Hello,

We sell household cleaning appliances and want to add a window cleaning robot for people who can't safely reach the outside of their panes. It should cling to upright glass, wet it, wipe it and find its own way over it. We plan on 50,000 a year.

It has to work on panes from 350 mm square upward, framed or frameless. With the lead unplugged it must fit our carton insert of 330 x 165 x 90 mm. With water on board it may weigh 1.4 kg at most; about 100 g of lead hangs from it as well.

Power comes from our 24 V, 90 W adapter, whose lead ends in a 5.5 x 2.1 mm barrel plug with a screw collar. If the mains fails, the robot must stay on the glass for at least 15 minutes and sound an alarm. A 3 mm safety rope is tied to it. Please reckon with a jerk of 340 N after a fall of 1 m.

It should carry at least 40 ml of water and spray at any heading on an upright pane. Users take the cloths off by hand and wash them. It is worked by one button or our infrared remote, and its state must show from above and through the pane. It is used between 0 and 40 °C.

Our factory moulds plastics and assembles small appliances by hand. Our moulds open in a straight line and have no slides, so please design for that.

Kind regards,
Product management

The designer's answer:

**What holds it, and what moves it**

With 50 g of water I expect 1.2 kg, or 12 N, plus 1 N of lead. The robot must carry 13 N on wet glass by friction alone, and lift itself too. I take a friction of 0.6 for microfibre on damp glass, which each cloth lot must prove.

| Choice | Option | Result |
|---|---|---|
| Travel | **Two turning pads that take turns as pivot** | The cloth that wipes also grips |
| | Tracks inside a 150 mm square suction frame | 3,000 Pa gives 67 N. With half on the cloth, 20 N of drag and 13 N of weight need a track friction of 1.0 on wet glass |
| Suction | **One fan, one duct to both pads** | Equal grip, but a leak at one pad weakens both |
| | A fan per pad | About 115 g more to lift |
| Disc motors | **Lying flat** | Top of can at 59 mm |
| | Upright | Duct 30, can 47, pinion and lid 12, cover 3: 92 mm, over the limit |
| Worm | **Two starts** | Passes 0.69 |
| | One start, same diameter | Passes 0.54; at the same ratio 1.1 N·m is left, too little |

**Pad size**

The pads are 145 mm across on 150 mm centres, 5 mm apart. The cloth seals at about 61.5 mm radius, so 3,000 Pa presses each pad with 3,000 x π x 0.0615² = 36 N.

Pads of 120 mm would get about 23 N, and 0.6 x 23 = 14 N barely holds the weight on one pad. Pads of 160 mm fit the carton, but at the same suction they need (160/145)³ = 1.34 times the torque, more than the motor gives.

**Torque at the discs**

| Axis | Needs | Has |
|---|---|---|
| Wiping disc | 0.6 x 36 x 0.0615 = 1.33 N·m, plus 0.06 for its seal | 0.020 x 121 x 0.6 = 1.45 N·m at 8,500/121 = 70 rpm |
| Pivot disc, lifting | 12 x 0.075 + 1 x 0.177 = 1.08 N·m | 1.33 N·m of grip, less what the weight uses |
| Fan | 11 mN·m (estimate) | 20 mN·m by rating, but about 12.5 at its 1.6 A limit |

Carrying 13 N sideways takes about a third of the pivot's grip against turning, which leaves less than lifting needs. Swinging up or down, the controller therefore turns the wiping pad so that its reaction helps carry the weight. Turned the other way, it would make the pivot slip. With the weight straight above or below the pivot, that reaction of 1.33 N·m is more than the grip left, so the pivot may creep. So the controller also keeps the body within 45° of level. There, even with the tank empty and the pivot at the lead's end, the weight takes (11.3 x 0.075 - 1 x 0.027) x 0.71 = 0.58 N·m off that reaction, and leaves 0.75 against 0.67 x 1.33 = 0.89 at the pivot.

The train is 27/2 x 41/13 x 37/13 = 121:1. The last mesh carries 1.45/0.0185 = 78 N, so the output gear is sintered steel. The PA6-GF30 pinion that drives it carries the same force; its tooth strength and wear are still to be worked out. An 8 mm stainless shaft runs in a 688 and a 696 bearing, 21 mm between centres, and takes the 36 N thrust. A 623 at the worm's tip takes the worm's thrust. The motor's screw holes lie across the mould's opening line, so the motor is screwed to a steel plate that drops into a slot in the gear case.

**Damp air, kept away from the board**

Air passes the cloths and wheels into a flat duct under the chassis floor, then into a 60 mm shrouded impeller. At 23,500 rpm its tip runs at 74 m/s. Then ρu² is about 6,500 Pa, and about half of that covers the suction and outlet loss. A closed duct takes the damp air to eight slots at the waist. A foam ring with a sliding film, squeezed from 4 to 2.8 mm, seals each turning wheel.

**Water at any heading**

On an upright pane the tank's floor is a wall. A felt mat covers it, 93.5 mm long, so the felt must lift water about 100 mm. A wick takes the water to a piezo mesh, so no pump is needed. The mesh leans 40° and aims its mist about 65 mm from the middle, just outside the 63.7 mm waist.

**Cloths and rope**

Each cloth is stretched over a ring that snaps on the wheel by six hooks. A cone centres the ring, and 36 pointed dogs guide the hooks into gaps and drive them.

The rope runs behind a 4 mm steel pin held in two chassis forks and shut in by the cover. At 340 N the pin sees 170 x (6.5 - 1.9) / 6.28 = 124 MPa. Each fork bears 170/(4 x 3.4) = 12.5 MPa.

**Materials and processes**

At 50,000 a year moulds pay for nearly every shape. All open straight: slots in the skirt run out at its rim, and the rings' barbs are formed through windows.

| Pieces | Material | Process |
|---|---|---|
| Cover, chassis, plenum lid, volute, tank and lid, nozzle guard, button, bezel | ABS | Injection moulded |
| Wheel | ABS round a sintered stainless hub | Insert moulded |
| Gear case and lid | PA6-GF30 | Moulded, seats machined |
| Fan lid, impeller, shroud, cluster gear | PA6-GF30 | Moulded; impeller on a brass bush |
| Worm wheel, cloth ring, rope thimble | Acetal | Moulded; helical teeth hobbed |
| Worm; output shaft | Brass; stainless 303 | Turned |
| Output gear | Steel | Sintered |
| Motor plate | Galvanised steel | Stamped |
| Window, light pipes | PC | Moulded |
| Centre disc; its rim | Acrylic; chromed ABS | Moulded |
| Filling plug, atomiser holder | Silicone | Pressed |
| Gaskets, mat, label, seat blank | Foam, felt, PC film, ABS sheet | Die-cut |
| Cloth | Microfibre | Cut and sewn |
| Three circuit boards | FR4 | Etched, soldered |

Bought parts include the motors, bearings, pins, screws, battery, mesh disc, wick, socket and sensors.

**Power, sensing and leads**

Wiping draws 2.8 A, and pushing against a frame 3.6 A, or 86 W. When the mains fails, a 14.8 V, 0.5 Ah pack runs the fan, the logic and the alarm, but not the discs. A gyro measures the swing, an accelerometer in the same chip finds level, motor current tells a frame, and falling suction tells a free edge. With the robot outside, the infrared receiver in its cover faces away from the room. A second one therefore sits under the main board and looks down a 25 mm light pipe, between the pads and through the pane. No wire crosses a turning joint. Every lead plugs in on top of the main board, and the cover's leads have slack so that it can stand open beside the chassis.

**Assembly and service**

Seals, rope pin and guard go into the chassis, then the plenum lid, gearmotors, fan, tank, board and battery. The cover closes with six screws from below. These lie behind the pads, so the wheels go on after it. For service, pull off the pads and the filling plug, undo one screw per wheel, then open the cover.

**Check against the brief**

| Target | Verdict |
|---|---|
| 350 mm panes | Met: 295 mm long, and a swing from level to 45° takes 150 x 0.71 + 145 = 251 mm of height |
| Frameless panes | To be tested: a free edge weakens both pads, and the robot could drop. The controller swings the wiping pad back as soon as the suction falls, and a test must show that it does so above 2,000 Pa, where the pivot's 0.6 x 24 = 14 N barely holds 13 N. That leaves it about 0.27 N·m against the weight's 1.08, so what the wiping pad must still carry is to be worked out first, and edge sensors added if it can't |
| 330 x 165 x 90 mm | Met: 295 x 145 x 80.5 over the disc's rim |
| 1.4 kg with water | Met by estimate, 1.2 kg; to be weighed |
| Wiping and climbing with the lead | To be tested: at a friction of 0.6 and within 45° of level, the pivot needs up to 0.75 N·m of its 0.89 |
| 24 V, 90 W, barrel plug | Plug met. Power to be tested: 67 W wiping and 86 W against a frame, but 91 W if the fan is at its 1.6 A limit too, so the controller reads the adapter's current and eases the wiping disc to hold the sum at 3.6 A, or 86 W |
| 15 minutes without mains | 7.4 Wh / 19 W = 23 minutes when new. 2,100 Pa gives 50 N, which needs a friction of 0.26 for 13 N. 15 minutes take 4.75 Wh, 64 % of the new pack: to be tested with aged cells at 0 °C, and a larger pack fitted if they give less |
| Alarm | Buzzer fitted; loudness to be tested |
| 340 N on the rope | Pin met: 124 MPa against about 190 for annealed 303 stainless; ABS forks to be drop tested |
| 40 ml | Met: about 50 ml |
| Spray at any heading | To be tested |
| Cloths off by hand | To be tested: six hooks at about 12 N each make 70 N straight on; peeled off from one edge it takes less. Grip and fit after washing are to be tested too |
| Button, remote, lamps on both faces | Button and lamps met; the lower lamp shines between the pads. Remote to be tested with the robot outside: the 3 mm pipe takes in (3/5)² = 0.36 of the light that the second receiver's 5 mm lens could. If coated glass passes a third, √(0.36 x 0.33) = 0.34 of the range is left, or 3 m of a usual 10 m |
| 0 to 40 °C | To be tested |
| 50,000 a year, no slides | No slides: met, every mould opens straight. The yearly number isn't shown: mould cycles and hand assembly time have to be reckoned |

Weak spots that stay open: the wiping torque has only 4 % in hand, so the controller eases the suction on grippier glass. If the train passes less than 0.6 when measured, cold too, it needs a stronger motor. The worm does not lock itself, so at rest both cloths must grip. There is one fan, and if it fails only the rope is left. Whether that will do is for you to say; if not, a second fan must go in.

design.py (build123d, millimetres) builds the pieces and their assembly, and ends with product, the parts list, where each made piece names the folder of its shop programs. Its other words: bodies: what moves as one, the first standing still; joins: how the copies of a body hold; joints: a tree, each at 0 in the pose drawn; holds_by: the pair that keeps a setting, or hand, or load; stops: copies that meet at the end of a range; couples: gears, screws, belts and cables; cables: drawn only; order: each copy with the way it comes from, and how far; show: about six seconds of the product at work; stands: false if it is held, hung or bolted down; mounted: what a wall, door or bench holds; yearly: how many are made in a year; spec: the ratings, loads, sizes and flows of such a product; drives: what moves each axis. Part 1 of 3:

FILE: design.py
"""Twin-disc window cleaning robot with water spray. The glass is z = 0; +y points to the indicator window."""
import functools
import math

from build123d import *


ADD, CUT, KEEP = Mode.ADD, Mode.SUBTRACT, Mode.INTERSECT
ON_Z = (Align.CENTER, Align.CENTER, Align.MIN)

# Moulding and screws
WALL, DRAFT, DEEP_DRAFT, PIN_DRAFT = 2, 1, 0.75, 0.55
BOSS_D, PILOT_D, PILOT_DEPTH, BOSS_FLOOR, CLEAR_D, EAR_D, CORE_D = 6.2, 2.3, 8.2, 1.2, 3.3, 8, 3.6  # for 2.9 screws
PRESS, SLIP, GLUE_GAP = 0.04, 0.02, 0.15  # on the diameter: machined seats, journals, glued seats
GATE_ROOM = 0.4  # round trim that is gated at its edge
SHUT_OFF = 3.5  # lean of openings where the halves of a mould meet
SMALL_BOSS_D, SMALL_PILOT_D, SMALL_PILOT_DEPTH, SMALL_CLEAR_D = 4.6, 1.75, 5.8, 2.5  # for 2.2 screws

# Discs
PAD_Y, PAD_R = 75, 72.5
CLOTH_T, CLOTH_H, HEM_R, STRETCH = 3, 15, 63.5, 1.4  # the hem runs 3 under the plenum
RING_IN_R, RING_CORNER, RING_LEAN = 55, 3, 0.3
HOOKS, HOOK_W, HOOK_T, BARB, BARB_H, HOOK_PLAY = 6, 6, 1.1, 0.55, 2.8, 0.15
STUDS, STUD_D, STUD_H, STUD_R = 24, 2, 1, 64.5
WHEEL_R, RIM_CONE, RIM_Z, RIM_TOP, LAND_R, LAND_Z = 60, 2, 9.5, 12, 36, 14.2
DOGS, DOG_W, DOG_R, DOG_POINT, POINT_LAND = 36, 4.5, 61.8, (5.6, 8.4), 0.6
HUB_D, HUB_Z, HUB_TOP, FLUTES, FLUTE_D, HUB_PLAY, HUB_HOLE_D = 14, 7, 19, 6, 3, 0.06, 3.4
SLEEVE_D, SLEEVE_LIP, SLEEVE_BORE, RIBS, RIB_T = 18, 1.4, 10.4, 12, 1.3
AIR_HOLES, AIR_HOLE_D, AIR_HOLE_R = 6, 12, 16.4
MOUTH_R, SEAL_R, SEAL_T, SEAL_GAP, SEAL_LIP = 23, (25, 29), 4, 2.8, 1.5
TREAD_Z, POCKET_R, RING_TOP = CLOTH_T + WALL, PAD_R - CLOTH_T, CLOTH_H - CLOTH_T
RING_R, RIM_TOP_R, SEAL_Z = POCKET_R + STRETCH, WHEEL_R - 0.1, LAND_Z + SEAL_GAP

# Cover
LOBE_Y, LOBE_R, WAIST = 72.5, 69, 63.7
SEAM_Z, BAND_Z, SHOULDER_Z, TOP_Z, SIDE_DRAFT = 38, 54, 61, 80, 1.5
BAND, LEDGE, BAND_ROUND = 7.2, 0.9, 5
SPINE, ARCH, SPINE_FADE = 19, 3.5, ((96, 128), (-64, -120))
CREASE_X, CREASE_R, CREASE_W, CHEEK_STEP, CHEEK_SWELL = 30.3, 320, 3.2, 0.2, 0.02
WINDOW_Y, WINDOW_W, WINDOW_L, WINDOW_R, FRAME_W = 91.5, 33.6, 29.6, 4, 1.5
WINDOW_Z, WINDOW_TILT, WINDOW_LEDGE = 72.7, -11, 2.5
DISC_Y, DISC_D, DISC_RIM_D, DISC_Z, DISC_H = 7, 32, 35, 78, 2.2
LABEL_Y, LABEL_W, LABEL_L, LABEL_R = -45, 55, 17, 1.5
LABEL_T, LABEL_Z, LABEL_TILT, LABEL_BEND, LABEL_BEND_R = 0.5, 79.05, 1.9, 17, 10
RECESS_Y, RECESS_W, RECESS_L, RECESS_Z, RECESS_TILT = -86, 19.5, 53, 73.4, 10
BUTTON_Y, BUTTON_D, BEZEL_D, BEZEL_Z, BEZEL_H = -69, 12.8, 17, 74.6, 3
BUTTON_FLANGE_D, BUTTON_FLANGE_T, BUTTON_PLAY, BUTTON_FLOAT, STROKE = 15.5, 1, 0.3, 0.35, 0.3
BUTTON_SUNK, BUTTON_STEM_D, BUTTON_KEY = 0.4, 2.6, (1.2, 7.4, 1.8)  # the key's width, reach and height
DOT_Y, DOT_Z, PIPE_HEAD_D, PIPE_HEAD_H, PIPE_D, PIPE_L = -85, 72.8, 4, 1.2, 3, 4
SOCKET_Y, SOCKET_Z, SOCKET_D, SOCKET_THREAD, SOCKET_DEPTH = -102, 69.2, 14, 8, 12.5
SOCKET_WASHER = ((4.2, 8), 1.6)  # ISO 7089
ROPE_Y, ROPE_SLOT, ROPE_RIM = -137, (9, 3.2), 0.8
ROPE_RIM_Z, ROPE_RIM_TILT = 57.5, 45
PLUG_AT, PLUG_W, PLUG_L, PLUG_HOLLOW, PLUG_R = (-50.3, 3), 15, 34.4, 0.8, 1.5
PLUG_TOP = ((-59, 59.6), (-50.3, 68), (-41.5, 74.6))
FILL_D, FILL_GRIP, FILL_BEAD, SPOUT_D, SPOUT_PLAY, WELL_WALL = 8, 0.5, 1, 10.6, 0.5, 1.6
NAIL_GAP, SCOOP = (2.8, 16, 1.3), (6, 18)  # under the plug's outer edge, and in the cover beside it
SPOUT_GASKET_R, SPOUT_GASKET_T, SPOUT_GASKET_GAP = (5.4, 7.6), 2, 1.35
COVER_POSTS = [(56.5, 62), (-56, 86), (0, 130), (-56.5, -62), (54, -37), (24, -125)]
POST_Z, POST_D, POST_WELL_D = 49.5, 10, 7

# Chassis and plenum
SKIRT_IN, SKIRT_TOP, SKIRT_ROUND, FLOOR_Z = WALL + 0.45, 40.5, 2.6, 25
PLENUM_R, PLENUM_WAIST, PLENUM_Z = 40, 34.5, 18
VENTS, INLETS, INLET_Y, INLET_Z, VENT_W, VENT_PITCH, VENT_Z = 8, 4, 34, 32, 4.6, 6, 27.7
DUCT, DUCT_WALL = [(44.7, 3.5), (44.7, -22.2), (52.5, -22.2), (58, -24.5), (66, -24.5), (66, 24.5), (58, 24.5)], 1.4
SPARE_AT, SPARE_D, SPARE_RING_D, SPARE_Z, SPARE_U, BLANK_T = (47, 0), 9, 12.5, 21.5, (18, 54), 2  # a second nozzle's seat, blanked off
LAMP_AT, LAMP_Z = (44, 14), 34
RECEIVER_AT, RECEIVER_Z, RECEIVER_BOSS_D = (40.8, 10), 30.5, 5.2  # the light pipe of the second infrared receiver
BEADS, BEAD_END, BEAD_H, TRIM_T, TRIM_H = ((52, 9), (57, 0), (-54, 12)), 26, 0.6, 1.2, 2.5  # each bead's x and the y where it starts
BRIDGE_W, BRIDGE_H, DUCT_SEAM_Y, DUCT_SEAM = (14, 17), 2, 8, (0.6, 0.3)
ANCHOR_Y, ANCHOR_D, ANCHOR_L, ANCHOR_GAP, ANCHOR_PLAY = -131.5, 4, 20, 9.4, 0.15
FORK_T, FORK_BACK, KEEPER_T = 3.6, 9.8, 1.6
THIMBLE_R, THIMBLE_W, THIMBLE_WALL, THIMBLE_TIP, THIMBLE_TOE = 4, 7.6, 1.8, (-138.6, 53), (-140.5, 33.4)  # for a rope of 3
GASKET_T, GASKET_GAP, GASKET_OUT, DECK_OUT = 1.5, 1, 3, 3.3
O_RING, O_RING_SEAT = (20, 1.5), (24, 1.15)  # bore and cord; seat and its depth
DRAINS, DRAIN_D = [(-55, 45), (-55, -45)], 2.5
PROPS, PROP_D, PROP_R = 4, 3, 19.5
SPRUE_AT, SPRUE_PAD_D = (0, 25), 4.5  # a wheel hides it
DECK_POSTS = [(-24, 41), (24, -41)]
DECK_EARS = [(47, 68), (-8, 123), (-45, 88), (-47, -68), (14.5, -120.5), (36, -107)]
FLOOR_TOP, ANCHOR_Z = FLOOR_Z + WALL, SEAM_Z - ANCHOR_D / 2 - ANCHOR_PLAY
ROPE_BEND_R, DECK_Z = ANCHOR_Z - VENT_Z, FLOOR_TOP + GASKET_GAP
DECK_TOP = DECK_Z + WALL

# Gearmotor, about the disc's axis: 27/2 x 41/13 x 37/13 = 121 : 1
WORM_M, WORM_STARTS, WORM_ANGLE, WORM_TEETH = 0.8, 2, 11.5, 27  # normal module, and the lead angle that is also the wheel's helix
FAST_M, SLOW_M, PINION_TEETH, FAST_TEETH, SLOW_TEETH, SHIFT, THINNED, FAST_ANGLE = 0.8, 1, 13, 41, 37, 0.3, 0.1, 5
LOW_Z, STEP_Z, HIGH_Z, GEAR_GAP = 34.8, 40.7, 48.7, 0.6
PIN_D, PIN_L, PIN_Z, PIN_BOSS_D, PIN_PLAY = 5, 22, 31.2, 8.6, 0.2
SHAFT_D, JOURNAL_D, HUB_FLATS, GEAR_FLATS, SHAFT_TOP = 8, 6, 5.5, 6.5, 54.8
GEAR_HUB_D, GEAR_HOLES, GEAR_HOLE_D, GEAR_HOLE_R = 11.4, 6, 6.5, 11
LOW_BEARING, LOW_BEARING_Z, HIGH_BEARING, HIGH_BEARING_Z = (8, 10.6, 16, 5), 29, (6, 8.7, 15, 5), 50  # 688 and 696
CLIP_GROOVE_D, CLIP_D, CLIP_T = 6, 12, 0.7  # DIN 6799
CASE_TOP, SPIGOT_D, SPIGOT_Z, CASE_ROOM = 53, 20, 27.5, 1.1
CASE_SCREWS = [(-19.3, 14.6), (18, 43.8), (-6, -23.8), (46.2, 21.6)]
CASE_FEET, FOOT_W, FOOT_T = [(-24.7, -9), (-24.5, 24), (15, -22)], 9, 3
MOTOR_D, MOTOR_L, MOTOR_Y, MOTOR_Z, MOTOR_BOSS, MOTOR_SHAFT, MOTOR_HOLES = 27.7, 47, 11, 45, (10, 2.5), (3, 29), 16  # size 395
TAB_X, TAB_Z, TAB_L, SADDLE_Y, MOTOR_TAP, ARMATURE = 4, 10, 3.5, -27, 4.5, 0.62
PLATE_W, PLATE_T, PLATE_PLAY, PLATE_TONGUE = 34, 1.2, 0.05, 1
WORM_Y, WORM_HUB, WORM_NOSE, WORM_L, WORM_BORE = 14, (5.8, 5.5), (4.8, 2.5), 22, 2.98
WORM_LAND, WORM_RELIEF_D = 6, 3.1  # the press fit at the nose, and the free bore behind it
TIP_BEARING, TIP_PLAY, TIP_NOTCH, TIP_WALL = (3, 5.2, 10, 4), 0.05, 6.8, 1.8  # 623
RATIO = WORM_TEETH / WORM_STARTS * FAST_TEETH * SLOW_TEETH / PINION_TEETH**2
WORM_PITCH = math.pi * WORM_M / math.cos(math.radians(WORM_ANGLE))
WORM_LEAD, WORM_D, WORM_WHEEL_D = WORM_STARTS * WORM_PITCH, WORM_STARTS * WORM_M / math.sin(math.radians(WORM_ANGLE)), WORM_TEETH * WORM_PITCH / math.pi
CLUSTER_AT, FAST_CENTRES = (0, SLOW_M * (PINION_TEETH + SLOW_TEETH) / 2), FAST_M * (PINION_TEETH + FAST_TEETH) / 2
WORM_WHEEL_AT = (FAST_CENTRES * math.cos(math.radians(FAST_ANGLE)), CLUSTER_AT[1] + FAST_CENTRES * math.sin(math.radians(FAST_ANGLE)))
MOTOR_X, TIP_Y = WORM_WHEEL_AT[0] + (WORM_WHEEL_D + WORM_D) / 2, WORM_Y + WORM_L
MOTOR_SCREW_AT = [(s * MOTOR_HOLES / 2, 0) for s in (1, -1)]
CASE_FLOOR, SHAFT_Z, SEAT_Z = DECK_TOP + WALL, HUB_Z + WALL, STEP_Z + GEAR_GAP
CLIP_Z, SHOULDER_AT = LOW_BEARING_Z + LOW_BEARING[3], HIGH_BEARING_Z - 0.25

# Fan
FAN_AT, IMPELLER_R, EYE_R, BLADES, BLADE_T, BLADE_SWEEP = (7, 0), 30, 12, 9, 1.3, 57  # the blades leave at 45 degrees
SHROUD_Z, SHROUD_T, BLADE_Z, BACK_Z, BACK_T, IMPELLER_HUB = 34, 1.5, 35.1, 41.5, 1.5, (9.4, 36)
NECK_T, NECK_Z, NECK_PLAY, NECK_END_PLAY, EYE_LIP = 1.4, 31.2, 0.4, 0.9, (1.2, 34.5)  # the labyrinth round the eye
BUSH_D, BUSH_BORE, BUSH_GROOVE = 6, 2.98, (5, 2)
SPIRAL, SPIRAL_TURN, OUTLET_X, TONGUE_Y, VOLUTE_WALL, VOLUTE_TOP = (31.5, 34.5, 37), 30, 36, -18, 1.8, 44.5
FAN_GASKET_R, FAN_SEAT_Z = (15.7, 22), 49.5
FAN_POSTS = [(31, 29.5), (-15, 33.5), (10, -42)]
FAN_MOTOR_D, FAN_MOTOR_L, FAN_MOTOR_BOSS, FAN_SHAFT_D, FAN_JOURNAL_D, FAN_SCREWS, FAN_SCREW_R = 28, 24, (8, 2), 3, 4, 3, 8.5
BLEED_D, BLEED_R, BLEED_ANGLE = 3, 10.2, 42  # cooling holes, each side of each screw
VOLUTE_Z = DECK_TOP + GASKET_GAP

# Spray
TANK_X, TANK_Y, TANK_R, TANK_Z, TANK_TOP, TANK_WALL = (-58.7, -30.7), (-26.5, 71), 4, 31, 56, 1.6  # 50 ml
TANK_EARS = [(-54, -31), (-49, 75)]
GUARD_X, GUARD_W = (-58.1, -38.4), 22
GUARD_WALL, GUARD_RIM, GUARD_TAB, SUMP_D, OUTLET_D = 1.3, 0.8, (12, 2.5, 1.5), 16.8, 7
NOZZLE_X, NOZZLE_D, NOZZLE_RING_D = -48.6, 9, 15
MESH_AT, MESH_TILT, MESH_D, MESH_T = (-48.2, 0, 20.5), 40, 16, 0.6  # 140 degrees to the tank floor
HOLDER_D, HOLDER_BORE, HOLDER_T, HOLDER_GAP, LEAD_NOTCH, LEAD_ANGLE = 19, 11, 3.5, 3, 3, 222
MAT_T, WICK_D, WICK_PRESS, MAT_PIN_D, MAT_PINS = 2, 5, 0.4, 3, (-14, 16, 58)
BREATHER_Y, BREATHER_D, MEMBRANE = 38, 2, (7, 0.3)
WELL_Z = TANK_TOP + SPOUT_GASKET_GAP
WELL_FLOOR, MAT_Z, TANK_MIDDLE = WELL_Z + 1.45, TANK_Z + TANK_WALL, sum(TANK_X) / 2

# Electrics
BOARD_T, BOARD_Z, BOARD_X, BOARD_Y, BOARD_HOLE_D = 1.6, 53, (-29.5, 53), 33.5, 31
BOARD_POSTS = [(x, y) for x in (-24, 47) for y in (-29, 29)]
BUTTON_BOARD_Y, BUTTON_BOARD, BUTTON_BOARD_PITCH = -76, (42, 28), 33
LAMP_BOARD, LAMP_BOARD_PITCH, LAMP_BOARD_TOP = (55, 24), 47, 62.5
SWITCH_W, SWITCH_H, PLUNGER_D, PLUNGER_TOP = 6, 3.5, 3.5, 5
BATTERY_AT, BATTERY, TAPE_T, TRAY_H = (42.5, -72), (22, 55, 26), 1, 6
BARB_AT, GAUGE_AT, GAUGE_H, PORT_D, PORT_GRIP, TUBE_D = (-2, 43), (-2, 24), 9, 3.2, 5, (2.5, 4.5)
PLUG_SERIES = {"VH": (3.96, 3.9, 8.5, 16.5), "XH": (2.5, 4.9, 5.75, 9.8), "PH": (2, 3.9, 4.5, 8), "GH": (1.25, 4.5, 7, 4.3)}  # JST pitch, ends, depth, height mated
# Main board plugs: series, ways, x, y, turn
PLUGS = {"power": ("VH", 2, 19.5, -27.3, 0), "battery": ("XH", 3, 32, -28, 0), "fan": ("XH", 4, 31, 0, 90), "motor A": ("PH", 2, MOTOR_X, 27, 0),
         "motor B": ("PH", 2, -14, -28.5, 0), "atomiser": ("PH", 2, -24.5, -18, 90), "button": ("PH", 4, 2, -28.5, 0), "indicator": ("PH", 5, 14, 28.5, 0),
         "lamp": ("PH", 2, 41, 4, 90)}
BUTTON_PLUG, LAMP_PLUG, POWER_PIN_HOLE_D = (13.5, 10), (14, -8), 1.7  # on their boards
BOARD_TOP, BUTTON_BOARD_TOP = BOARD_Z + BOARD_T, BEZEL_Z - WALL - BUTTON_FLOAT - BUTTON_FLANGE_T - PLUNGER_TOP
RECEIVER_H, RECEIVER_GAP = 4, 0.6
LONG_PIPE_L = BOARD_Z - RECEIVER_H - RECEIVER_GAP - FLOOR_Z


# Plans and drafted features

def oblong(x0, x1, y0, y1, r=0):
    with BuildSketch() as plan:
        with Locations(((x0 + x1) / 2, (y0 + y1) / 2)):
            RectangleRounded(x1 - x0, y1 - y0, r) if r else Rectangle(x1 - x0, y1 - y0)
    return plan.sketch


def centred(at, w, l, r=0):
    return oblong(at[0] - w / 2, at[0] + w / 2, at[1] - l / 2, at[1] + l / 2, r)


def cornered(points, grow=0):
    with BuildSketch() as plan:
        Polygon(*points, align=None)
        if grow:
            offset(amount=grow, kind=Kind.INTERSECTION)
    return plan.sketch


def slot(a, b, width):
    with BuildSketch() as plan:
        SlotCenterPoint(((a[0] + b[0]) / 2, (a[1] + b[1]) / 2), b, width)
    return plan.sketch


def hollow_radius(r, waist, centre):
    return (waist**2 + centre**2 - r**2) / (2 * (r - waist))


def waisted(r, waist, centre):
    """Two lobes joined by hollow arcs."""
    hollow = hollow_radius(r, waist, centre)
    x, y = r * (waist + hollow) / (r + hollow), centre * hollow / (r + hollow)
    with BuildSketch() as plan:
        with BuildLine():
            for s in (1, -1):
                ThreePointArc((s * x, -s * y), (s * waist, 0), (s * x, s * y))
                ThreePointArc((s * x, s * y), (0, s * (centre + r)), (-s * x, s * y))
        make_face()
    return plan.sketch


def body_plan(inset, z=0):
    return waisted(LOBE_R - inset, WAIST - inset, LOBE_Y).moved(Pos(0, 0, z))


def plenum_plan(grow):
    return waisted(PLENUM_R + grow, PLENUM_WAIST + grow, PAD_Y)


def u_plan(nose, end, width):
    """A U with its round nose at x = nose and its square end at x = end."""
    half = math.copysign(width / 2, end - nose)
    with BuildSketch() as plan:
        with BuildLine():
            ThreePointArc((nose + half, half), (nose, 0), (nose + half, -half))
            Polyline((nose + half, -half), (end, -half), (end, half), (nose + half, half))
        make_face()
    return plan.sketch


def flatted(d, across):
    with BuildSketch() as plan:
        Circle(d / 2)
        Rectangle(across, 2 * d, mode=KEEP)
    return plan.sketch


def lean(height, draft=DRAFT):
    return abs(height) * math.tan(math.radians(draft))


def prism(plan, z0, z1, draft=DRAFT):
    """The plan at z0, extruded to z1 and narrowing on the way."""
    way = Vector(0, 0, abs(z1 - z0))
    solid = Solid.extrude_taper(plan.face(), way, draft) if draft else Solid.extrude(plan.face(), way)
    return (solid if z1 > z0 else solid.mirror(Plane.XY)).moved(Pos(0, 0, z0))


def boss(at, d, z0, z1, draft=DRAFT):
    """A round boss or core, d across at z0 and narrowing toward z1."""
    base, height = Plane((at[0], at[1], z0), z_dir=(0, 0, z1 - z0)), abs(z1 - z0)
    return Solid.make_cone(d / 2, d / 2 - lean(height, draft), height, base) if draft else Solid.make_cylinder(d / 2, height, base)


def bore(at, d, z0, z1):
    return boss(at, d, z0, z1, 0)


def pilot(at, z0, z1, d=PILOT_D):
    """The cored hole for a tapping screw, d across at half its depth."""
    return boss(at, d + lean(z1 - z0, PIN_DRAFT), z0, z1, PIN_DRAFT)


def lead_in(at, d, z, way, size=0.4):
    """The chamfer at the mouth of a bore that runs from z along way."""
    return boss(at, d + 2 * size, z, z + way * size, 45)


def drop_in(x, z, d, y0, y1, top):
    """A round seat along y, open upward so that what lies in it is dropped in."""
    with BuildPart() as seat:
        add(Solid.make_cylinder(d / 2, y1 - y0, Plane((x, y0, z), z_dir=(0, 1, 0))))
        add(prism(oblong(x - d / 2, x + d / 2, y0, y1), z, top, -PIN_DRAFT))
    return seat.part


def turned(points):
    """A profile (r, z) revolved about z; a third number rounds that corner."""
    with BuildPart() as part:
        with BuildSketch(Plane.XZ) as profile:
            Polygon(*[p[:2] for p in points], align=None)
            for r, z, radius in (p for p in points if len(p) == 3):
                fillet(profile.vertices().sort_by_distance((r, z, 0))[0], radius)
        revolve(axis=Axis.Z)
    return part.part


def tilted(y, z, angle):
    return Plane(Pos(0, y, z) * Rot(angle, 0, 0))


def above(solid, plane):
    return solid.split(plane, keep=Keep.TOP)


def below(solid, plane):
    return solid.split(plane, keep=Keep.BOTTOM)


def both_ends(points):
    """Points of gearmotor A, and the same of gearmotor B, in the robot's frame."""
    return [(s * x, s * (PAD_Y + y)) for s in (1, -1) for x, y in points]


# The cover's skin

def ease(y, full, gone):
    t = min(max((y - gone) / (full - gone), 0), 1)
    return t * t * (3 - 2 * t)


def saddle_z(x, y):
    """Height of the spine and its flanks."""
    r, waist = LOBE_R - BAND - LEDGE, WAIST - BAND - LEDGE
    hollow = hollow_radius(r, waist, LOBE_Y)
    at_waist = abs(y) < LOBE_Y * hollow / (r + hollow)
    foot = (waist + hollow - math.sqrt(hollow**2 - y**2)) ** 2 if at_waist else r**2 - (abs(y) - LOBE_Y) ** 2
    flat = ease(y, *SPINE_FADE[0]) * ease(y, *SPINE_FADE[1])
    rise = (TOP_Z - SHOULDER_Z) * (1 - (abs(y) / (LOBE_Y + r)) ** ARCH)
    return SHOULDER_Z + rise * (1 - (x**2 - flat * min(abs(x), SPINE) ** 2) / (foot - flat * SPINE**2))


def crease_x(y):
    return CREASE_X + y**2 / (2 * CREASE_R)


def cheek_z(x, y):
    """Height of the cheeks outside the creases."""
    return SHOULDER_Z + (saddle_z(x, y) - SHOULDER_Z) * (1 + CHEEK_STEP + CHEEK_SWELL * (abs(x) - crease_x(y) - CREASE_W))


def crown_section(y, depth):
    """Spine, flanks, creases and cheeks across the cover at y, depth under the skin."""
    def under(height, x):
        slope = math.hypot(height(x + 0.5, y) - height(x - 0.5, y), height(x, y + 0.5) - height(x, y - 0.5))
        return Vector(x, y, height(x, y) - depth * math.hypot(1, slope))

    def strip(height, a, b):
        return [under(height, a + (b - a) * k / 4) for k in range(5)]

    foot = crease_x(y) + depth / 4
    flank = strip(saddle_z, SPINE, foot)
    cheek = strip(cheek_z, foot + CREASE_W * (1 - (y / (2 * PAD_Y)) ** 2), WAIST + WALL)
    base = Vector(cheek[-1].X, y, 0)
    right = [flank, [flank[-1], cheek[0]], cheek, [cheek[-1], base]]
    left = [[Vector(-p.X, y, p.Z) for p in run[::-1]] for run in right[::-1]]
    runs = [strip(saddle_z, -SPINE, SPINE), *right, [base, left[0][0]], *left]
    return Wire([Edge.make_spline(run, parameters=list(range(5))) if len(run) > 2 else Edge.make_line(*run) for run in runs])


@functools.cache
def skin(depth=0.0):
    """The cover as one solid, or what lies depth inside it: side wall, band and crown."""
    band_z = BAND_Z - 0.4 * depth
    crown = Solid.make_loft([crown_section(y, depth) for y in range(-136, 137, 8)])
    with BuildPart() as body:
        loft([body_plan(depth, SEAM_Z - depth), body_plan(depth + lean(BAND_Z - SEAM_Z, SIDE_DRAFT), band_z), body_plan(BAND + 0.3 * depth, SHOULDER_Z - depth)], ruled=True)
        fillet(body.edges().filter_by_position(Axis.Z, band_z - 0.1, band_z + 0.1), BAND_ROUND - depth)
        add(above(crown, Plane.XY.offset(SHOULDER_Z - depth)))
    return body.part


def arched(points, plane):
    """All that lies under an arc drawn on an upright plane."""
    with BuildPart() as part:
        with BuildSketch(plane):
            with BuildLine():
                ThreePointArc(*points)
                Polyline(points[2], (points[2][0], 0), (points[0][0], 0), points[0])
            make_face()
        extrude(amount=PAD_Y, both=True)
    return part.part


def window_plan(grow):
    return centred((0, WINDOW_Y), WINDOW_W + 2 * grow, WINDOW_L + 2 * grow, WINDOW_R + grow)


def window_plane(rise=0):
    return tilted(WINDOW_Y, WINDOW_Z + rise, WINDOW_TILT)


def window_block(grow, proud):
    """The window's outline from its seat up to the spine's curve."""
    curve = [(y, saddle_z(0, y) + proud) for y in (WINDOW_Y - WINDOW_W / 2 - 2, WINDOW_Y, WINDOW_Y + WINDOW_W / 2 + 2)]
    with BuildPart() as part:
        add(above(prism(window_plan(grow), SHOULDER_Z, TOP_Z, 0), window_plane()))
        add(arched(curve, Plane.YZ), mode=KEEP)
    return part.part


def recess_plan(grow):
    half = (RECESS_L - RECESS_W) / 2
    return slot((0, -half), (0, half), RECESS_W + 2 * grow)


def plug_plan(grow):
    a, b = PLUG_W / 2 + grow, PLUG_L / 2 + grow
    with BuildSketch() as plan:
        with BuildLine():
            for s in (1, -1):
                ThreePointArc((s * a, -s * b), (s * (a - PLUG_HOLLOW), 0), (s * a, s * b))
                Line((s * a, s * b), (-s * a, s * b))
        make_face()
        fillet(plan.vertices(), PLUG_R + grow)
    return plan.sketch.moved(Pos(*PLUG_AT))


def button_key(play):
    return oblong(-BUTTON_KEY[0] / 2 - play, BUTTON_KEY[0] / 2 + play, BUTTON_D / 2 - 1, BUTTON_KEY[1] + play)


def rope_port(grow):
    half = (ROPE_SLOT[0] - ROPE_SLOT[1]) / 2
    return prism(slot((-half, ROPE_Y), (half, ROPE_Y), ROPE_SLOT[1] + 2 * grow), POST_Z, TOP_Z, 0)


def label_section(thickness):
    """The label across the spine: its underside."""
    turn = math.radians(LABEL_BEND)
    flat, wing = SPINE - LABEL_BEND_R * math.tan(turn / 2), Vector(math.cos(turn), -math.sin(turn)) * SPINE
    on_bend = lambda r, a: Vector(flat + r * math.sin(a), r * math.cos(a) - LABEL_BEND_R)
    with BuildSketch(Plane.XZ) as section:
        with BuildLine():
            for r in (LABEL_BEND_R, LABEL_BEND_R + thickness):
                Line((0, r - LABEL_BEND_R), on_bend(r, 0))
                ThreePointArc(on_bend(r, 0), on_bend(r, turn / 2), on_bend(r, turn))
                Line(on_bend(r, turn), on_bend(r, turn) + wing)
            Line(on_bend(LABEL_BEND_R, turn) + wing, on_bend(LABEL_BEND_R + thickness, turn) + wing)
            mirror(about=Plane.YZ)
        make_face()
    return section.sketch


def label_block(grow, thickness):
    with BuildPart() as part:
        extrude(label_section(thickness), LABEL_L, both=True)
        add(prism(centred((0, 0), LABEL_W + 2 * grow, LABEL_L + 2 * grow, LABEL_R + grow), -SPINE, SPINE, 0), mode=KEEP)
    return part.part


LABEL_PLACE = Pos(0, LABEL_Y, LABEL_Z) * Rot(LABEL_TILT, 0, 0)
BUTTON_BOARD_SCREWS = [(s * BUTTON_BOARD_PITCH / 2, BUTTON_BOARD_Y) for s in (1, -1)]
LAMP_BOARD_SCREWS = [(s * LAMP_BOARD_PITCH / 2, WINDOW_Y) for s in (1, -1)]


def cover_pads(wall):
    """What stands inside the cover under its recesses and round the filling well."""
    top = TOP_Z + WALL
    recess = prism(recess_plan(wall + 0.5).moved(Pos(0, RECESS_Y)), SHOULDER_Z, top, 0)
    return [above(prism(window_plan(wall + 0.2), SHOULDER_Z, top, 0), window_plane(-0.85 * wall)),
            bore((0, DISC_Y), DISC_RIM_D + 2 * wall + 0.4, DISC_Z - 0.9 * wall, top),
            above(recess, tilted(RECESS_Y, RECESS_Z - wall, RECESS_TILT)),
            boss((0, BUTTON_Y), BEZEL_D + 2 * wall + 1, top, BEZEL_Z - wall),
            boss((0, SOCKET_Y), SOCKET_D + 2 * wall + 0.6, top, SOCKET_Z - wall),
            boss((0, DOT_Y), PIPE_HEAD_D + wall + 0.6, top, DOT_Z - 1.4 * wall),
            prism(plug_plan(0.6 + WELL_WALL * wall / WALL), top, WELL_Z)]


def make_cover():
    top, web_z = TOP_Z + WALL, SKIRT_TOP + 0.7
    keepers, back = [s * (ANCHOR_GAP + KEEPER_T - 0.2) / 2 for s in (1, -1)], ANCHOR_Y + ROPE_BEND_R - 0.3
    with BuildPart() as room:
        add(skin(WALL))
        for pad in cover_pads(WALL):
            add(pad, mode=CUT)
        add([boss(at, BOSS_D + 0.6, TOP_Z, POST_Z) for at in COVER_POSTS], mode=CUT)
        add([boss(at, SMALL_BOSS_D + 0.5, TOP_Z, BUTTON_BOARD_TOP) for at in BUTTON_BOARD_SCREWS], mode=CUT)
        add([boss(at, SMALL_BOSS_D + 0.6, TOP_Z, LAMP_BOARD_TOP) for at in LAMP_BOARD_SCREWS], mode=CUT)
        # three webs box in the rope's way under its port
        webs = [oblong(x - KEEPER_T / 2, x + KEEPER_T / 2, -LOBE_Y - LOBE_R, back + KEEPER_T) for x in keepers]
        add([prism(plan, SOCKET_Z, web_z, PIN_DRAFT) for plan in (*webs, oblong(keepers[1], keepers[0], back, back + KEEPER_T))], mode=CUT)
    with BuildPart() as cover:
        add(skin())
        add(window_block(FRAME_W, 0.5))
        add(room.part, mode=CUT)
        # two keepers shut the rope pin in its forks
        add([prism(centred((x, ANCHOR_Y), KEEPER_T - 0.6, ANCHOR_D - 0.4), web_z, SEAM_Z, PIN_DRAFT) for x in keepers])
        # indicator window and centre disc
        add(above(prism(window_plan(GATE_ROOM), SHOULDER_Z, top, 0), window_plane()), mode=CUT)
        add(prism(window_plan(-WINDOW_LEDGE), SHOULDER_Z, top, 0), mode=CUT)
        add(bore((0, DISC_Y), DISC_RIM_D + 2 * GATE_ROOM, DISC_Z, top), mode=CUT)
        add(label_block(0.3, WALL).moved(LABEL_PLACE), mode=CUT)
        # control recess with its seats for button, light pipe and socket
        floor = tilted(RECESS_Y, RECESS_Z, RECESS_TILT)
        loft([floor * recess_plan(0), floor.offset(4) * recess_plan(1.6)], ruled=True, mode=CUT)
        for y, seat_d, seat_z, hole_d in ((BUTTON_Y, BEZEL_D + 2 * GATE_ROOM, BEZEL_Z, BUTTON_D + 2 * BUTTON_PLAY), (DOT_Y, PIPE_HEAD_D + 0.3, DOT_Z, PIPE_D + GLUE_GAP),
                                          (SOCKET_Y, SOCKET_D + 0.6, SOCKET_Z, SOCKET_THREAD + 0.3)):
            add(boss((0, y), seat_d + 2 * lean(top - seat_z), top, seat_z), mode=CUT)
            add(bore((0, y), hole_d, SHOULDER_Z, top), mode=CUT)
        add(prism(button_key(BUTTON_PLAY / 2).moved(Pos(0, BUTTON_Y)), SHOULDER_Z, BEZEL_Z, 0), mode=CUT)
        # the filling well is a cup round the tank's spout; its scoop lets a nail under the plug, and spilt water run off outside
        add([prism(plug_plan(0.6), top, WELL_FLOOR), prism(centred((PLUG_AT[0] - PLUG_W / 2, PLUG_AT[1]), *SCOOP, 2.5), BAND_Z + BAND + 3, WELL_FLOOR, SHUT_OFF)], mode=CUT)
        add([bore(PLUG_AT, SPOUT_D + 2 * SPOUT_PLAY, WELL_Z, WELL_FLOOR)], mode=CUT)
        # rope port in its sunk rim
        add([rope_port(0), above(rope_port(ROPE_RIM), tilted(ROPE_Y, ROPE_RIM_Z, ROPE_RIM_TILT))], mode=CUT)
        # pilot holes
        add([pilot(at, POST_Z, POST_Z + PILOT_DEPTH + 2) for at in COVER_POSTS], mode=CUT)
        add([pilot(at, BUTTON_BOARD_TOP, BUTTON_BOARD_TOP + SMALL_PILOT_DEPTH + 2, SMALL_PILOT_D) for at in BUTTON_BOARD_SCREWS], mode=CUT)
        add([pilot(at, LAMP_BOARD_TOP, LAMP_BOARD_TOP + SMALL_PILOT_DEPTH + 3, SMALL_PILOT_D) for at in LAMP_BOARD_SCREWS], mode=CUT)
    return cover.part


# Trim

def make_indicator_window():
    with BuildPart() as window:
        add(window_block(0, 0.3))
    return window.part


def make_centre_disc():
    with BuildPart() as disc:
        Cylinder(DISC_D / 2 - GATE_ROOM, DISC_H, align=ON_Z)
        chamfer(disc.edges().sort_by(Axis.Z)[-1], 0.3)
    return disc.part


def make_disc_rim():
    with BuildPart() as rim:
        Cylinder(DISC_RIM_D / 2, DISC_H + 0.3, align=ON_Z)
        Hole(DISC_D / 2)
        fillet(rim.edges().group_by(Axis.Z)[-1], 0.6)
    return rim.part


def make_label():
    with BuildPart() as label:
        add(label_block(0, LABEL_T))
    return label.part


def make_button_bezel():
    with BuildPart() as bezel:
        Cylinder(BEZEL_D / 2, BEZEL_H, align=ON_Z)
        Hole(BUTTON_D / 2 + BUTTON_PLAY)
        fillet(bezel.edges().group_by(Axis.Z)[-1], 0.5)
    return bezel.part


def make_start_button():
    height = BUTTON_FLANGE_T + BUTTON_FLOAT + WALL + BEZEL_H - BUTTON_SUNK
    with BuildPart() as button:
        add(boss((0, 0), BUTTON_D + 0.1, 0, height))
        fillet(button.edges().sort_by(Axis.Z)[-1], 0.8)
        Cylinder(BUTTON_FLANGE_D / 2, BUTTON_FLANGE_T, align=ON_Z)
        add(boss((0, 0), BUTTON_D - 2.6, 0, height - 1.6), mode=CUT)
        # the stem stands loose on the switch's plunger; a key keeps the mark upright
        add(boss((0, 0), BUTTON_STEM_D, height - 1.6, 0))
        add(prism(button_key(0), BUTTON_FLANGE_T, BUTTON_FLANGE_T + BUTTON_KEY[2], 0))
        add(prism(slot((0, -1), (0, 4.4), 1.2), height, height - 0.3, 0), mode=CUT)
    return button.part


def make_light_pipe(length=PIPE_L):
    with BuildPart() as pipe:
        add(turned([(0, -length), (PIPE_D / 2 - 0.3, -length), (PIPE_D / 2, 0.5 - length), (PIPE_D / 2, 0), (PIPE_HEAD_D / 2, 0), (PIPE_HEAD_D / 2, PIPE_HEAD_H, 0.6), (0, PIPE_HEAD_H)]))
    return pipe.part


def make_long_light_pipe():  # moulded lying down; it leads the remote's light from the pane to the main board
    return make_light_pipe(LONG_PIPE_L)


def nail_gap():
    edge = PLUG_AT[0] - PLUG_W / 2
    return prism(oblong(edge - 1, edge + NAIL_GAP[0], PLUG_AT[1] - NAIL_GAP[1] / 2, PLUG_AT[1] + NAIL_GAP[1] / 2), WELL_FLOOR, WELL_FLOOR + NAIL_GAP[2], 0)


def make_filling_plug():
    roof = arched([(x, z - WALL - 0.6) for x, z in PLUG_TOP], Plane.XZ)
    r, bead, neck = (FILL_D + FILL_GRIP) / 2, (FILL_D + FILL_BEAD) / 2, TANK_TOP - TANK_WALL
    with BuildPart() as pockets:
        add([prism(centred((PLUG_AT[0] + 0.8, PLUG_AT[1] + s * 10.4), 8, 9.6, 1.5), WELL_FLOOR, TOP_Z) for s in (1, -1)])
        add(boss(PLUG_AT, FILL_D - 3, neck - 3, TOP_Z))
        add(roof, mode=KEEP)
    with BuildPart() as plug:
        add(prism(plug_plan(0), WELL_FLOOR, TOP_Z, 0))
        add(arched(PLUG_TOP, Plane.XZ), mode=KEEP)
        # a hollow stem seals the spout, and its ramped bead lies behind it; a nail under the outer edge lifts it with 14 N
        add(Pos(*PLUG_AT) * turned([(0, WELL_FLOOR), (r, WELL_FLOOR), (r, neck), (bead, neck - 0.6), (bead, neck - 1), (r - 0.6, neck - 2.4), (0, neck - 2.4)]))
        add([pockets.part, nail_gap()], mode=CUT)
    return plug.part


def make_seat_blank():
    with BuildPart() as blank:
        Cylinder(SPARE_D / 2, BLANK_T, align=ON_Z)
    return blank.part


# Chassis and plenum

def guard_plan(grow):
    return u_plan(GUARD_X[1] + grow, GUARD_X[0] - grow, GUARD_W + 2 * grow)


def skirt_notches(grow=0):
    """Exhaust slots at the waist, inlets for cooling air beside both disc motors, and the rope's way out."""
    hollow = hollow_radius(LOBE_R, WAIST, LOBE_Y)
    vent = lambda s, y: centred((s * (WAIST - SKIRT_IN + 0.4 + hollow - math.sqrt(hollow**2 - y**2)), s * y), 7, VENT_W + 2 * grow)
    exhaust = [vent(1, (k - (VENTS - 1) / 2) * VENT_PITCH) for k in range(VENTS)]
    inlets = [vent(s, INLET_Y + k * VENT_PITCH) for s in (1, -1) for k in range(INLETS)]
    rope = centred((0, SKIRT_IN + 1 - LOBE_Y - LOBE_R), ANCHOR_GAP - 0.4 + 2 * grow, 6)
    return [prism(plan, SKIRT_TOP, z - grow, SHUT_OFF) for plans, z in (([*exhaust, rope], VENT_Z), (inlets, INLET_Z)) for plan in plans]


def duct_plan(inset):
    """The outside of the exhaust duct, as far as it lies inset within the cover's outline."""
    return cornered(DUCT, DUCT_WALL) & body_plan(inset)


def rope_bend(grow):
    return Solid.make_cylinder(ROPE_BEND_R + grow, ANCHOR_L, Plane((-ANCHOR_L / 2, ANCHOR_Y, ANCHOR_Z), z_dir=(1, 0, 0)))


def rope_bend_core(grow=0):
    """The pocket that cores the rope's bend from below."""
    plan = oblong(1 - ANCHOR_GAP / 2 - grow, ANCHOR_GAP / 2 - 1 + grow, ANCHOR_Y + 3.5 - grow, ANCHOR_Y + ROPE_BEND_R + grow)
    return prism(plan, FLOOR_Z, ANCHOR_Z) - rope_bend(WALL - grow)


def make_chassis():
    pilot_z = DECK_TOP - WALL - PILOT_DEPTH
    axes, wall_y = both_ends([(0, 0)]), SKIRT_IN + WALL - LOBE_Y - LOBE_R
    with BuildPart() as tub:
        add(prism(body_plan(SKIRT_IN), SKIRT_TOP, FLOOR_Z))
        fillet(tub.edges().group_by(Axis.Z)[0], SKIRT_ROUND)
    with BuildPart() as room:
        add(prism(body_plan(SKIRT_IN + WALL), SKIRT_TOP, FLOOR_TOP))
        fillet(room.edges().group_by(Axis.Z)[0], SKIRT_ROUND - WALL)
    with BuildPart() as duct:
        add(prism(plenum_plan(0), FLOOR_Z, PLENUM_Z))
        chamfer(duct.edges().group_by(Axis.Z)[0], 1.2)
    with BuildPart() as exhaust:
        add(prism(duct_plan(SKIRT_IN + 0.6), FLOOR_TOP, VOLUTE_TOP - 0.2, PIN_DRAFT))
        # its face leans with the volute's mouth, and lies 0.2 from it
        add(prism(oblong(FAN_AT[0] + OUTLET_X + 0.15 - lean(VOLUTE_TOP - FLOOR_TOP, SHUT_OFF), DUCT[0][0] + 1.5, DUCT[1][1] - WALL, DUCT[0][1] + 1), FLOOR_TOP, VOLUTE_TOP - 0.2, SHUT_OFF))
        add(prism(cornered(DUCT), VOLUTE_TOP - 0.2, FLOOR_TOP, PIN_DRAFT), mode=CUT)
        add(prism(oblong(FAN_AT[0] + OUTLET_X - 2, DUCT[0][0] + 1, DUCT[1][1] + 0.2, 0.5), VOLUTE_TOP, VOLUTE_Z + WALL), mode=CUT)
    with BuildPart() as bend:
        add(prism(oblong(-ANCHOR_GAP / 2 - 1, ANCHOR_GAP / 2 + 1, wall_y - 0.2, ANCHOR_Y + FORK_BACK), FLOOR_TOP, SKIRT_TOP, DEEP_DRAFT))
        add([rope_bend(0), prism(oblong(-ANCHOR_L, ANCHOR_L, wall_y - 1, ANCHOR_Y), VENT_Z, SKIRT_TOP, 0)], mode=CUT)
        add(prism(oblong(-ANCHOR_L, ANCHOR_L, wall_y, ANCHOR_Y + ROPE_BEND_R), ANCHOR_Z, SKIRT_TOP, -DRAFT), mode=CUT)
    with BuildPart() as chassis:
        add([tub.part, duct.part])
        # underside of the waist: spare seat, bridges from the duct to both seats, beads, and the seam across the duct
        for s, reach in ((1, SPARE_AT[0] - WALL), (-1, -NOZZLE_X - GUARD_W / 4)):
            side = [(s * (PLENUM_WAIST - 1), BRIDGE_W[0] / 2), (s * (PLENUM_WAIST + 3), BRIDGE_W[0] / 2), (s * reach, BRIDGE_W[1] / 2)]
            add(prism(cornered([*side, *[(x, -y) for x, y in side[::-1]]][::-s]), FLOOR_Z, FLOOR_Z - BRIDGE_H, 0))
        add(prism(u_plan(SPARE_AT[0] - SPARE_U[0] / 2, SPARE_U[1], SPARE_U[0]), FLOOR_Z, FLOOR_Z - TRIM_H, 0))
        add(prism(u_plan(SPARE_AT[0] - SPARE_U[0] / 2 + TRIM_T, SPARE_U[1] + 1, SPARE_U[0] - 2 * TRIM_T), FLOOR_Z, FLOOR_Z - TRIM_H, 0), mode=CUT)
        add(boss(SPARE_AT, SPARE_RING_D, FLOOR_Z, SPARE_Z))
        add([prism(slot((x, s * y), (x, s * BEAD_END), TRIM_T), FLOOR_Z, FLOOR_Z - BEAD_H, 0) for x, y in BEADS for s in (1, -1)])
        add(prism(centred((0, DUCT_SEAM_Y), 2 * PLENUM_R, DUCT_SEAM[0]), PLENUM_Z, PLENUM_Z + DUCT_SEAM[1], 0), mode=CUT)
        add(room.part, mode=CUT)
        add(prism(plenum_plan(-WALL), FLOOR_TOP, PLENUM_Z + WALL), mode=CUT)
        add(skirt_notches(), mode=CUT)
        # mouths with their seal grooves
        add([bore(at, 2 * SEAL_R[1] + 3.2, PLENUM_Z, PLENUM_Z - SEAL_LIP) for at in axes])
        add([bore(at, 2 * SEAL_R[1] + 0.6, SEAL_Z, PLENUM_Z - SEAL_LIP) for at in axes], mode=CUT)
        add([bore(at, 2 * SEAL_R[0] - 0.6, PLENUM_Z, PLENUM_Z - SEAL_LIP) for at in axes])
        add([boss(at, 2 * MOUTH_R + 0.2, PLENUM_Z + WALL, PLENUM_Z - SEAL_LIP) for at in axes], mode=CUT)
        # the sprue is cut off at this pad
        add(boss(SPRUE_AT, SPRUE_PAD_D, PLENUM_Z, PLENUM_Z - SEAL_LIP))
        # bosses for the plenum lid, the tank and the cover
        add([boss(at, BOSS_D + 0.3, PLENUM_Z + WALL, DECK_Z) for at in DECK_POSTS])
        add([bore(at, BOSS_D, FLOOR_TOP, DECK_Z) for at in DECK_EARS + BOARD_POSTS[2:]])
        add([boss(at, BOSS_D, FLOOR_Z, pilot_z - BOSS_FLOOR) for at in DECK_EARS])
        add([pilot(at, DECK_Z, pilot_z) for at in DECK_POSTS + DECK_EARS], mode=CUT)
        add([boss(at, BOSS_D, FLOOR_TOP, TANK_Z) for at in TANK_EARS])
        add([boss(at, BOSS_D - 0.6, FLOOR_Z, TANK_Z - PILOT_DEPTH - BOSS_FLOOR) for at in TANK_EARS])
        add([pilot(at, TANK_Z, TANK_Z - PILOT_DEPTH) for at in TANK_EARS], mode=CUT)
        add([boss(at, POST_D, FLOOR_TOP, POST_Z) for at in COVER_POSTS])
        add([boss(at, POST_WELL_D, FLOOR_Z, POST_Z - WALL) for at in COVER_POSTS], mode=CUT)
        add([bore(at, CLEAR_D, POST_Z - WALL, POST_Z) for at in COVER_POSTS], mode=CUT)
        add([bore(at, DRAIN_D, FLOOR_Z, FLOOR_TOP) for at in DRAINS], mode=CUT)
        # the duct that leads the fan's damp air straight to the exhaust slots
        add(exhaust.part)
        # seats for nozzle guard, blank, lamp and the receiver's light pipe
        add(prism(guard_plan(0.15), FLOOR_TOP + 1, FLOOR_Z - TRIM_H, 0), mode=CUT)
        add(boss(SPARE_AT, SPARE_D + 3 * GLUE_GAP, SPARE_Z, FLOOR_Z), mode=CUT)
        add(boss(LAMP_AT, BOSS_D, FLOOR_TOP, LAMP_Z))
        add(boss(RECEIVER_AT, RECEIVER_BOSS_D, FLOOR_TOP, RECEIVER_Z))
        add(bore(RECEIVER_AT, PIPE_D + GLUE_GAP, FLOOR_Z, RECEIVER_Z), mode=CUT)
        add([bore(LAMP_AT, PIPE_D + GLUE_GAP, FLOOR_Z, LAMP_Z), lead_in(LAMP_AT, PIPE_D + GLUE_GAP, LAMP_Z, -1, 0.3)], mode=CUT)
        # rope anchor: two forks, two end ribs, and a bend that turns the rope out under the pin
        for s in (1, -1):
            for x, t, back in (((ANCHOR_GAP + FORK_T) / 2, FORK_T, FORK_BACK), (ANCHOR_L / 2 + ANCHOR_PLAY + 0.8, 1.6, ANCHOR_D)):
                add(prism(oblong(s * x - t / 2, s * x + t / 2, wall_y - 0.2, ANCHOR_Y + back), FLOOR_TOP, SKIRT_TOP, DEEP_DRAFT))
        add(bend.part)
        add(rope_bend_core(), mode=CUT)
        with BuildSketch(Plane.YZ):
            with Locations((ANCHOR_Y, ANCHOR_Z + ANCHOR_D)):
                SlotCenterToCenter(2 * ANCHOR_D - ANCHOR_PLAY, ANCHOR_D + ANCHOR_PLAY, rotation=90)
        extrude(amount=ANCHOR_L / 2 - 1, both=True, mode=CUT)
    return chassis.part

def make_rope_thimble():
    """Sits on the rope pin and fills the room in front of it: its ramp leads the rope from the port round the pin's back."""
    (tip_y, tip_z), (toe_y, toe_z) = ((y - ANCHOR_Y, z - ANCHOR_Z) for y, z in (THIMBLE_TIP, THIMBLE_TOE))
    ledge, inner = SEAM_Z - ANCHOR_PLAY - ANCHOR_Z, tip_y + THIMBLE_WALL
    knee = (tip_y + 0.9, tip_z - 0.9)
    ramp = math.degrees(math.atan2(knee[1], knee[0]) - math.acos(THIMBLE_R / math.hypot(*knee)))
    with BuildSketch() as outline:
        with BuildLine():
            ThreePointArc((0, -THIMBLE_R), (THIMBLE_R, 0), polar(THIMBLE_R, ramp))
            Polyline(polar(THIMBLE_R, ramp), knee, (tip_y, tip_z), (tip_y, ledge), (toe_y, ledge), (toe_y, toe_z), (0, -THIMBLE_R))
        make_face()
    with BuildSketch() as window:
        Polygon((inner, -1), (-THIMBLE_R + 0.2, -1), (-THIMBLE_R + 0.2, 2.5), (-0.2, THIMBLE_R), (inner, tip_z - 5.4), align=None)
        fillet(window.vertices(), 0.3)
    with BuildPart() as thimble:
        add(prism(outline.sketch, 0, THIMBLE_W, PIN_DRAFT))
        add([prism(window.sketch, THIMBLE_W, 0, PIN_DRAFT), bore((0, 0), ANCHOR_D - 0.06, 0, THIMBLE_W), lead_in((0, 0), ANCHOR_D - 0.06, THIMBLE_W, -1)], mode=CUT)
    return thimble.part


def make_plenum_gasket():
    with BuildPart() as gasket:
        extrude(plenum_plan(GASKET_OUT), GASKET_T)
        extrude(plenum_plan(0.2 - WALL), GASKET_T, mode=CUT)
    return gasket.part


def battery_plan(grow, r):
    return centred(BATTERY_AT, BATTERY[0] + 2 * grow, BATTERY[1] + 2 * grow, r)


def make_plenum_lid():
    feet = both_ends(CASE_FEET)
    posts = [(at, VOLUTE_TOP) for at in FAN_POSTS] + [(at, BOARD_Z) for at in BOARD_POSTS]
    pilot_z, inlet = DECK_TOP - PILOT_DEPTH, 2 * FAN_GASKET_R[0] - 0.4
    with BuildPart() as lid:
        with BuildSketch(Plane.XY.offset(DECK_Z)):
            add(plenum_plan(DECK_OUT))
            add(battery_plan(1.8, 3))
            for x, y in DECK_EARS:
                add(slot((0, math.copysign(PAD_Y, y)), (x, y), EAR_D + 0.6))
            for x, y in BOARD_POSTS[2:]:
                add(slot((0, y), (x, y), EAR_D + 1))
        extrude(amount=WALL)
        # battery tray
        add(prism(battery_plan(1.8, 3), DECK_TOP, DECK_TOP + TRAY_H))
        add(prism(battery_plan(0.4, 1.6), DECK_TOP + TRAY_H, DECK_TOP), mode=CUT)
        # motor saddles
        for x, y in both_ends([(MOTOR_X - 1, SADDLE_Y)]):
            add(prism(centred((x, y), 9, 1.6), DECK_TOP, DECK_TOP + 3, 0))
            add(Solid.make_cylinder(MOTOR_D / 2, 4, Plane((math.copysign(MOTOR_X, x), y - 2, MOTOR_Z), z_dir=(0, 1, 0))), mode=CUT)
        # props round the fan's inlet and blind bosses for the gearmotors stand on the plenum's floor, against the suction
        add([Pos(*FAN_AT) * boss(polar(PROP_R, 360 * (k + 0.5) / PROPS), PROP_D, DECK_Z, PLENUM_Z + WALL) for k in range(PROPS)])
        add([boss(at, BOSS_D, DECK_Z, PLENUM_Z + WALL) for at in feet])
        add([pilot(at, DECK_TOP, pilot_z) for at in feet], mode=CUT)
        # posts for fan and board, cored from below
        add([boss(at, BOSS_D + 0.5, DECK_TOP, z) for at, z in posts])
        add([pilot(at, z, z - PILOT_DEPTH - 0.4) for at, z in posts], mode=CUT)
        add([boss(at, CORE_D, DECK_Z, z - PILOT_DEPTH - WALL) for at, z in posts], mode=CUT)
        # pressure tap, fan inlet, gear case registers and screw holes
        add(boss(BARB_AT, PORT_D + 0.1, DECK_TOP, DECK_TOP + PORT_GRIP + 1, PIN_DRAFT))
        add(bore(BARB_AT, 1.1, DECK_Z, DECK_TOP + PORT_GRIP + 1), mode=CUT)
        add([bore(FAN_AT, inlet, DECK_Z, DECK_TOP), lead_in(FAN_AT, inlet, DECK_TOP, -1)], mode=CUT)
        for at in both_ends([(0, 0)]):
            add(bore(at, O_RING_SEAT[0] + WALL, DECK_Z, DECK_Z - 1))
            add([bore(at, SPIGOT_D + 0.2, DECK_Z - 1, DECK_TOP), bore(at, O_RING_SEAT[0], DECK_TOP - O_RING_SEAT[1], DECK_TOP)], mode=CUT)
        with Locations(*[(x, y, DECK_TOP) for x, y in DECK_POSTS + DECK_EARS]):
            Hole(CLEAR_D / 2, WALL)
    return lid.part


def flat_ring(radii, thickness):
    with BuildPart() as ring:
        Cylinder(radii[1], thickness, align=ON_Z)
        Hole(radii[0])
    return ring.part


# Airtight closed-cell EPDM foam, 15 kPa at its squeeze of 30 %; the wheel runs on its facing of 0.25 UHMW-PE film, which is drawn as one with it
def make_wheel_seal():
    return flat_ring(SEAL_R, SEAL_T)


def make_fan_gasket():
    return flat_ring(FAN_GASKET_R, GASKET_T)


def make_spout_gasket():
    return flat_ring(SPOUT_GASKET_R, SPOUT_GASKET_T)


def make_battery_tape():
    with BuildPart() as tape:
        extrude(centred((0, 0), BATTERY[0] - 2, BATTERY[1] - 4, 2), TAPE_T)
    return tape.part


# Gearmotor

def polar(r, degrees):
    return r * math.cos(math.radians(degrees)), r * math.sin(math.radians(degrees))


def tip_radius(module, teeth, shift):
    return module * (teeth / 2 + 1 + shift)


def gear_plan(module, teeth, turn, shift=0, helix=0):
    """Involute teeth of 20 degrees, one of them on +x turned by turn."""
    slant, flank = math.cos(math.radians(helix)), math.tan(math.radians(20))
    pitch = module * teeth / 2 / slant
    base, root, tip = pitch * math.cos(math.atan(flank / slant)), pitch + (shift - 1.25) * module, pitch + (shift + 1) * module
    thickness = module * (math.pi / 2 + 2 * shift * flank) / slant - THINNED
    roll = lambda r: math.tan(math.acos(base / r)) - math.acos(base / r)
    half = lambda r: math.degrees(thickness / (2 * pitch) + roll(pitch) - roll(max(r, base)))
    radii = [max(base, root + module / 4) + (tip - max(base, root + module / 4)) * f for f in (0, 0.15, 0.4, 0.7, 1)]
    foot = half(radii[0]) + math.degrees(0.1 * module / root)
    with BuildSketch() as plan:
        with BuildLine():
            for a in (turn + 360 * k / teeth for k in range(teeth)):
                for s in (-1, 1):
                    Line(polar(root, a + s * foot), polar(radii[0], a + s * half(radii[0])))
                    Spline([polar(r, a + s * half(r)) for r in radii])
                Line(polar(tip, a - half(tip)), polar(tip, a + half(tip)))
                ThreePointArc(polar(root, a + foot), polar(root, a + 180 / teeth), polar(root, a + 360 / teeth - foot))
        make_face()
    return plan.sketch


def ring_core(radii, z0, z1):
    return boss((0, 0), 2 * radii[1], z0, z1) - boss((0, 0), 2 * radii[0], z1, z0)


def worm_wheel_core():
    return ring_core((PIN_BOSS_D / 2, WORM_WHEEL_D / 2 - 3.1), HIGH_Z, SEAT_Z + WALL)


def make_worm_wheel():  # right-handed helical teeth to match the worm's lead
    face = HIGH_Z - SEAT_Z
    twist = math.degrees(face * math.tan(math.radians(WORM_ANGLE)) / (WORM_WHEEL_D / 2))
    teeth = gear_plan(WORM_M, WORM_TEETH, twist * (SEAT_Z - MOTOR_Z) / face, helix=WORM_ANGLE).face().moved(Pos(0, 0, SEAT_Z))
    with BuildPart() as wheel:
        extrude(gear_plan(FAST_M, PINION_TEETH, FAST_ANGLE, SHIFT).moved(Pos(0, 0, LOW_Z)), SEAT_Z - LOW_Z)
        add(Solid.extrude_linear_with_rotation(teeth, (0, 0, SEAT_Z), (0, 0, face), twist))
        add(worm_wheel_core(), mode=CUT)
        add([bore((0, 0), PIN_D + PIN_PLAY, LOW_Z, HIGH_Z), lead_in((0, 0), PIN_D + PIN_PLAY, LOW_Z, 1)], mode=CUT)
    return wheel.part


def make_cluster_gear():
    with BuildPart() as gear:
        extrude(gear_plan(FAST_M, FAST_TEETH, FAST_ANGLE, -SHIFT).moved(Pos(0, 0, LOW_Z)), STEP_Z - LOW_Z)
        extrude(gear_plan(SLOW_M, PINION_TEETH, 90, SHIFT).moved(Pos(0, 0, STEP_Z)), HIGH_Z - STEP_Z)
        add(ring_core((PIN_BOSS_D / 2 + 0.4, 13), LOW_Z, STEP_Z - WALL), mode=CUT)
        add([bore((0, 0), PIN_D + PIN_PLAY, LOW_Z, HIGH_Z), lead_in((0, 0), PIN_D + PIN_PLAY, LOW_Z, 1)], mode=CUT)
    return gear.part


def output_teeth(inset=0):
    return gear_plan(SLOW_M, SLOW_TEETH, 90, -SHIFT - inset / SLOW_M)


def gear_holes():
    return [polar(GEAR_HOLE_R, 360 * k / GEAR_HOLES) for k in range(GEAR_HOLES)]


def gear_bore():
    return flatted(SHAFT_D + 0.08, GEAR_FLATS + 0.08)


def make_output_gear():
    with BuildPart() as gear:
        extrude(output_teeth().moved(Pos(0, 0, SEAT_Z)), HIGH_Z - SEAT_Z)
        add(boss((0, 0), GEAR_HUB_D + 0.4, HIGH_Z, SHOULDER_AT - 0.1, 10))
        add([bore(at, GEAR_HOLE_D, SEAT_Z, HIGH_Z) for at in gear_holes()], mode=CUT)
        extrude(gear_bore().moved(Pos(0, 0, SEAT_Z)), SHAFT_TOP - SEAT_Z, mode=CUT)
    return gear.part


SHAFT_TAP, SHAFT_DRILL, SHAFT_CHAMFER, SHAFT_CENTRE = 8, 10.5, 0.4, 2
FLATS_TOP = HUB_TOP + 0.3


def make_output_shaft():
    r, j, c = (SHAFT_D - SLIP) / 2, (JOURNAL_D - SLIP) / 2, SHAFT_CHAMFER
    groove = (CLIP_Z, CLIP_Z + CLIP_T + 0.1)
    with BuildPart() as shaft:
        add(turned([(0, SHAFT_Z + SHAFT_DRILL + 0.75), (1.25, SHAFT_Z + SHAFT_DRILL), (1.25, SHAFT_Z + SHAFT_TAP), (1.5, SHAFT_Z + SHAFT_TAP), (1.5, SHAFT_Z),
                    (r - c, SHAFT_Z), (r, SHAFT_Z + c), (r, groove[0]), (CLIP_GROOVE_D / 2, groove[0]), (CLIP_GROOVE_D / 2, groove[1]), (r, groove[1]),
                    (r, SHOULDER_AT - c / 2), (r - c / 2, SHOULDER_AT), (j, SHOULDER_AT), (j, SHAFT_TOP - c), (j - c, SHAFT_TOP),
                    (SHAFT_CENTRE / 2, SHAFT_TOP), (0, SHAFT_TOP - SHAFT_CENTRE / 2)]))
        for across, z0, z1 in ((HUB_FLATS, SHAFT_Z, FLATS_TOP), (GEAR_FLATS, SEAT_Z, SHAFT_TOP)):
            with Locations(*[(s * (across / 2 + r), 0, z0) for s in (1, -1)]):
                Box(SHAFT_D, 2 * SHAFT_D, z1 - z0, align=ON_Z, mode=CUT)
    return shaft.part


WORM_TIP_R, WORM_ROOT_R = WORM_D / 2 + WORM_M, WORM_D / 2 - 1.25 * WORM_M
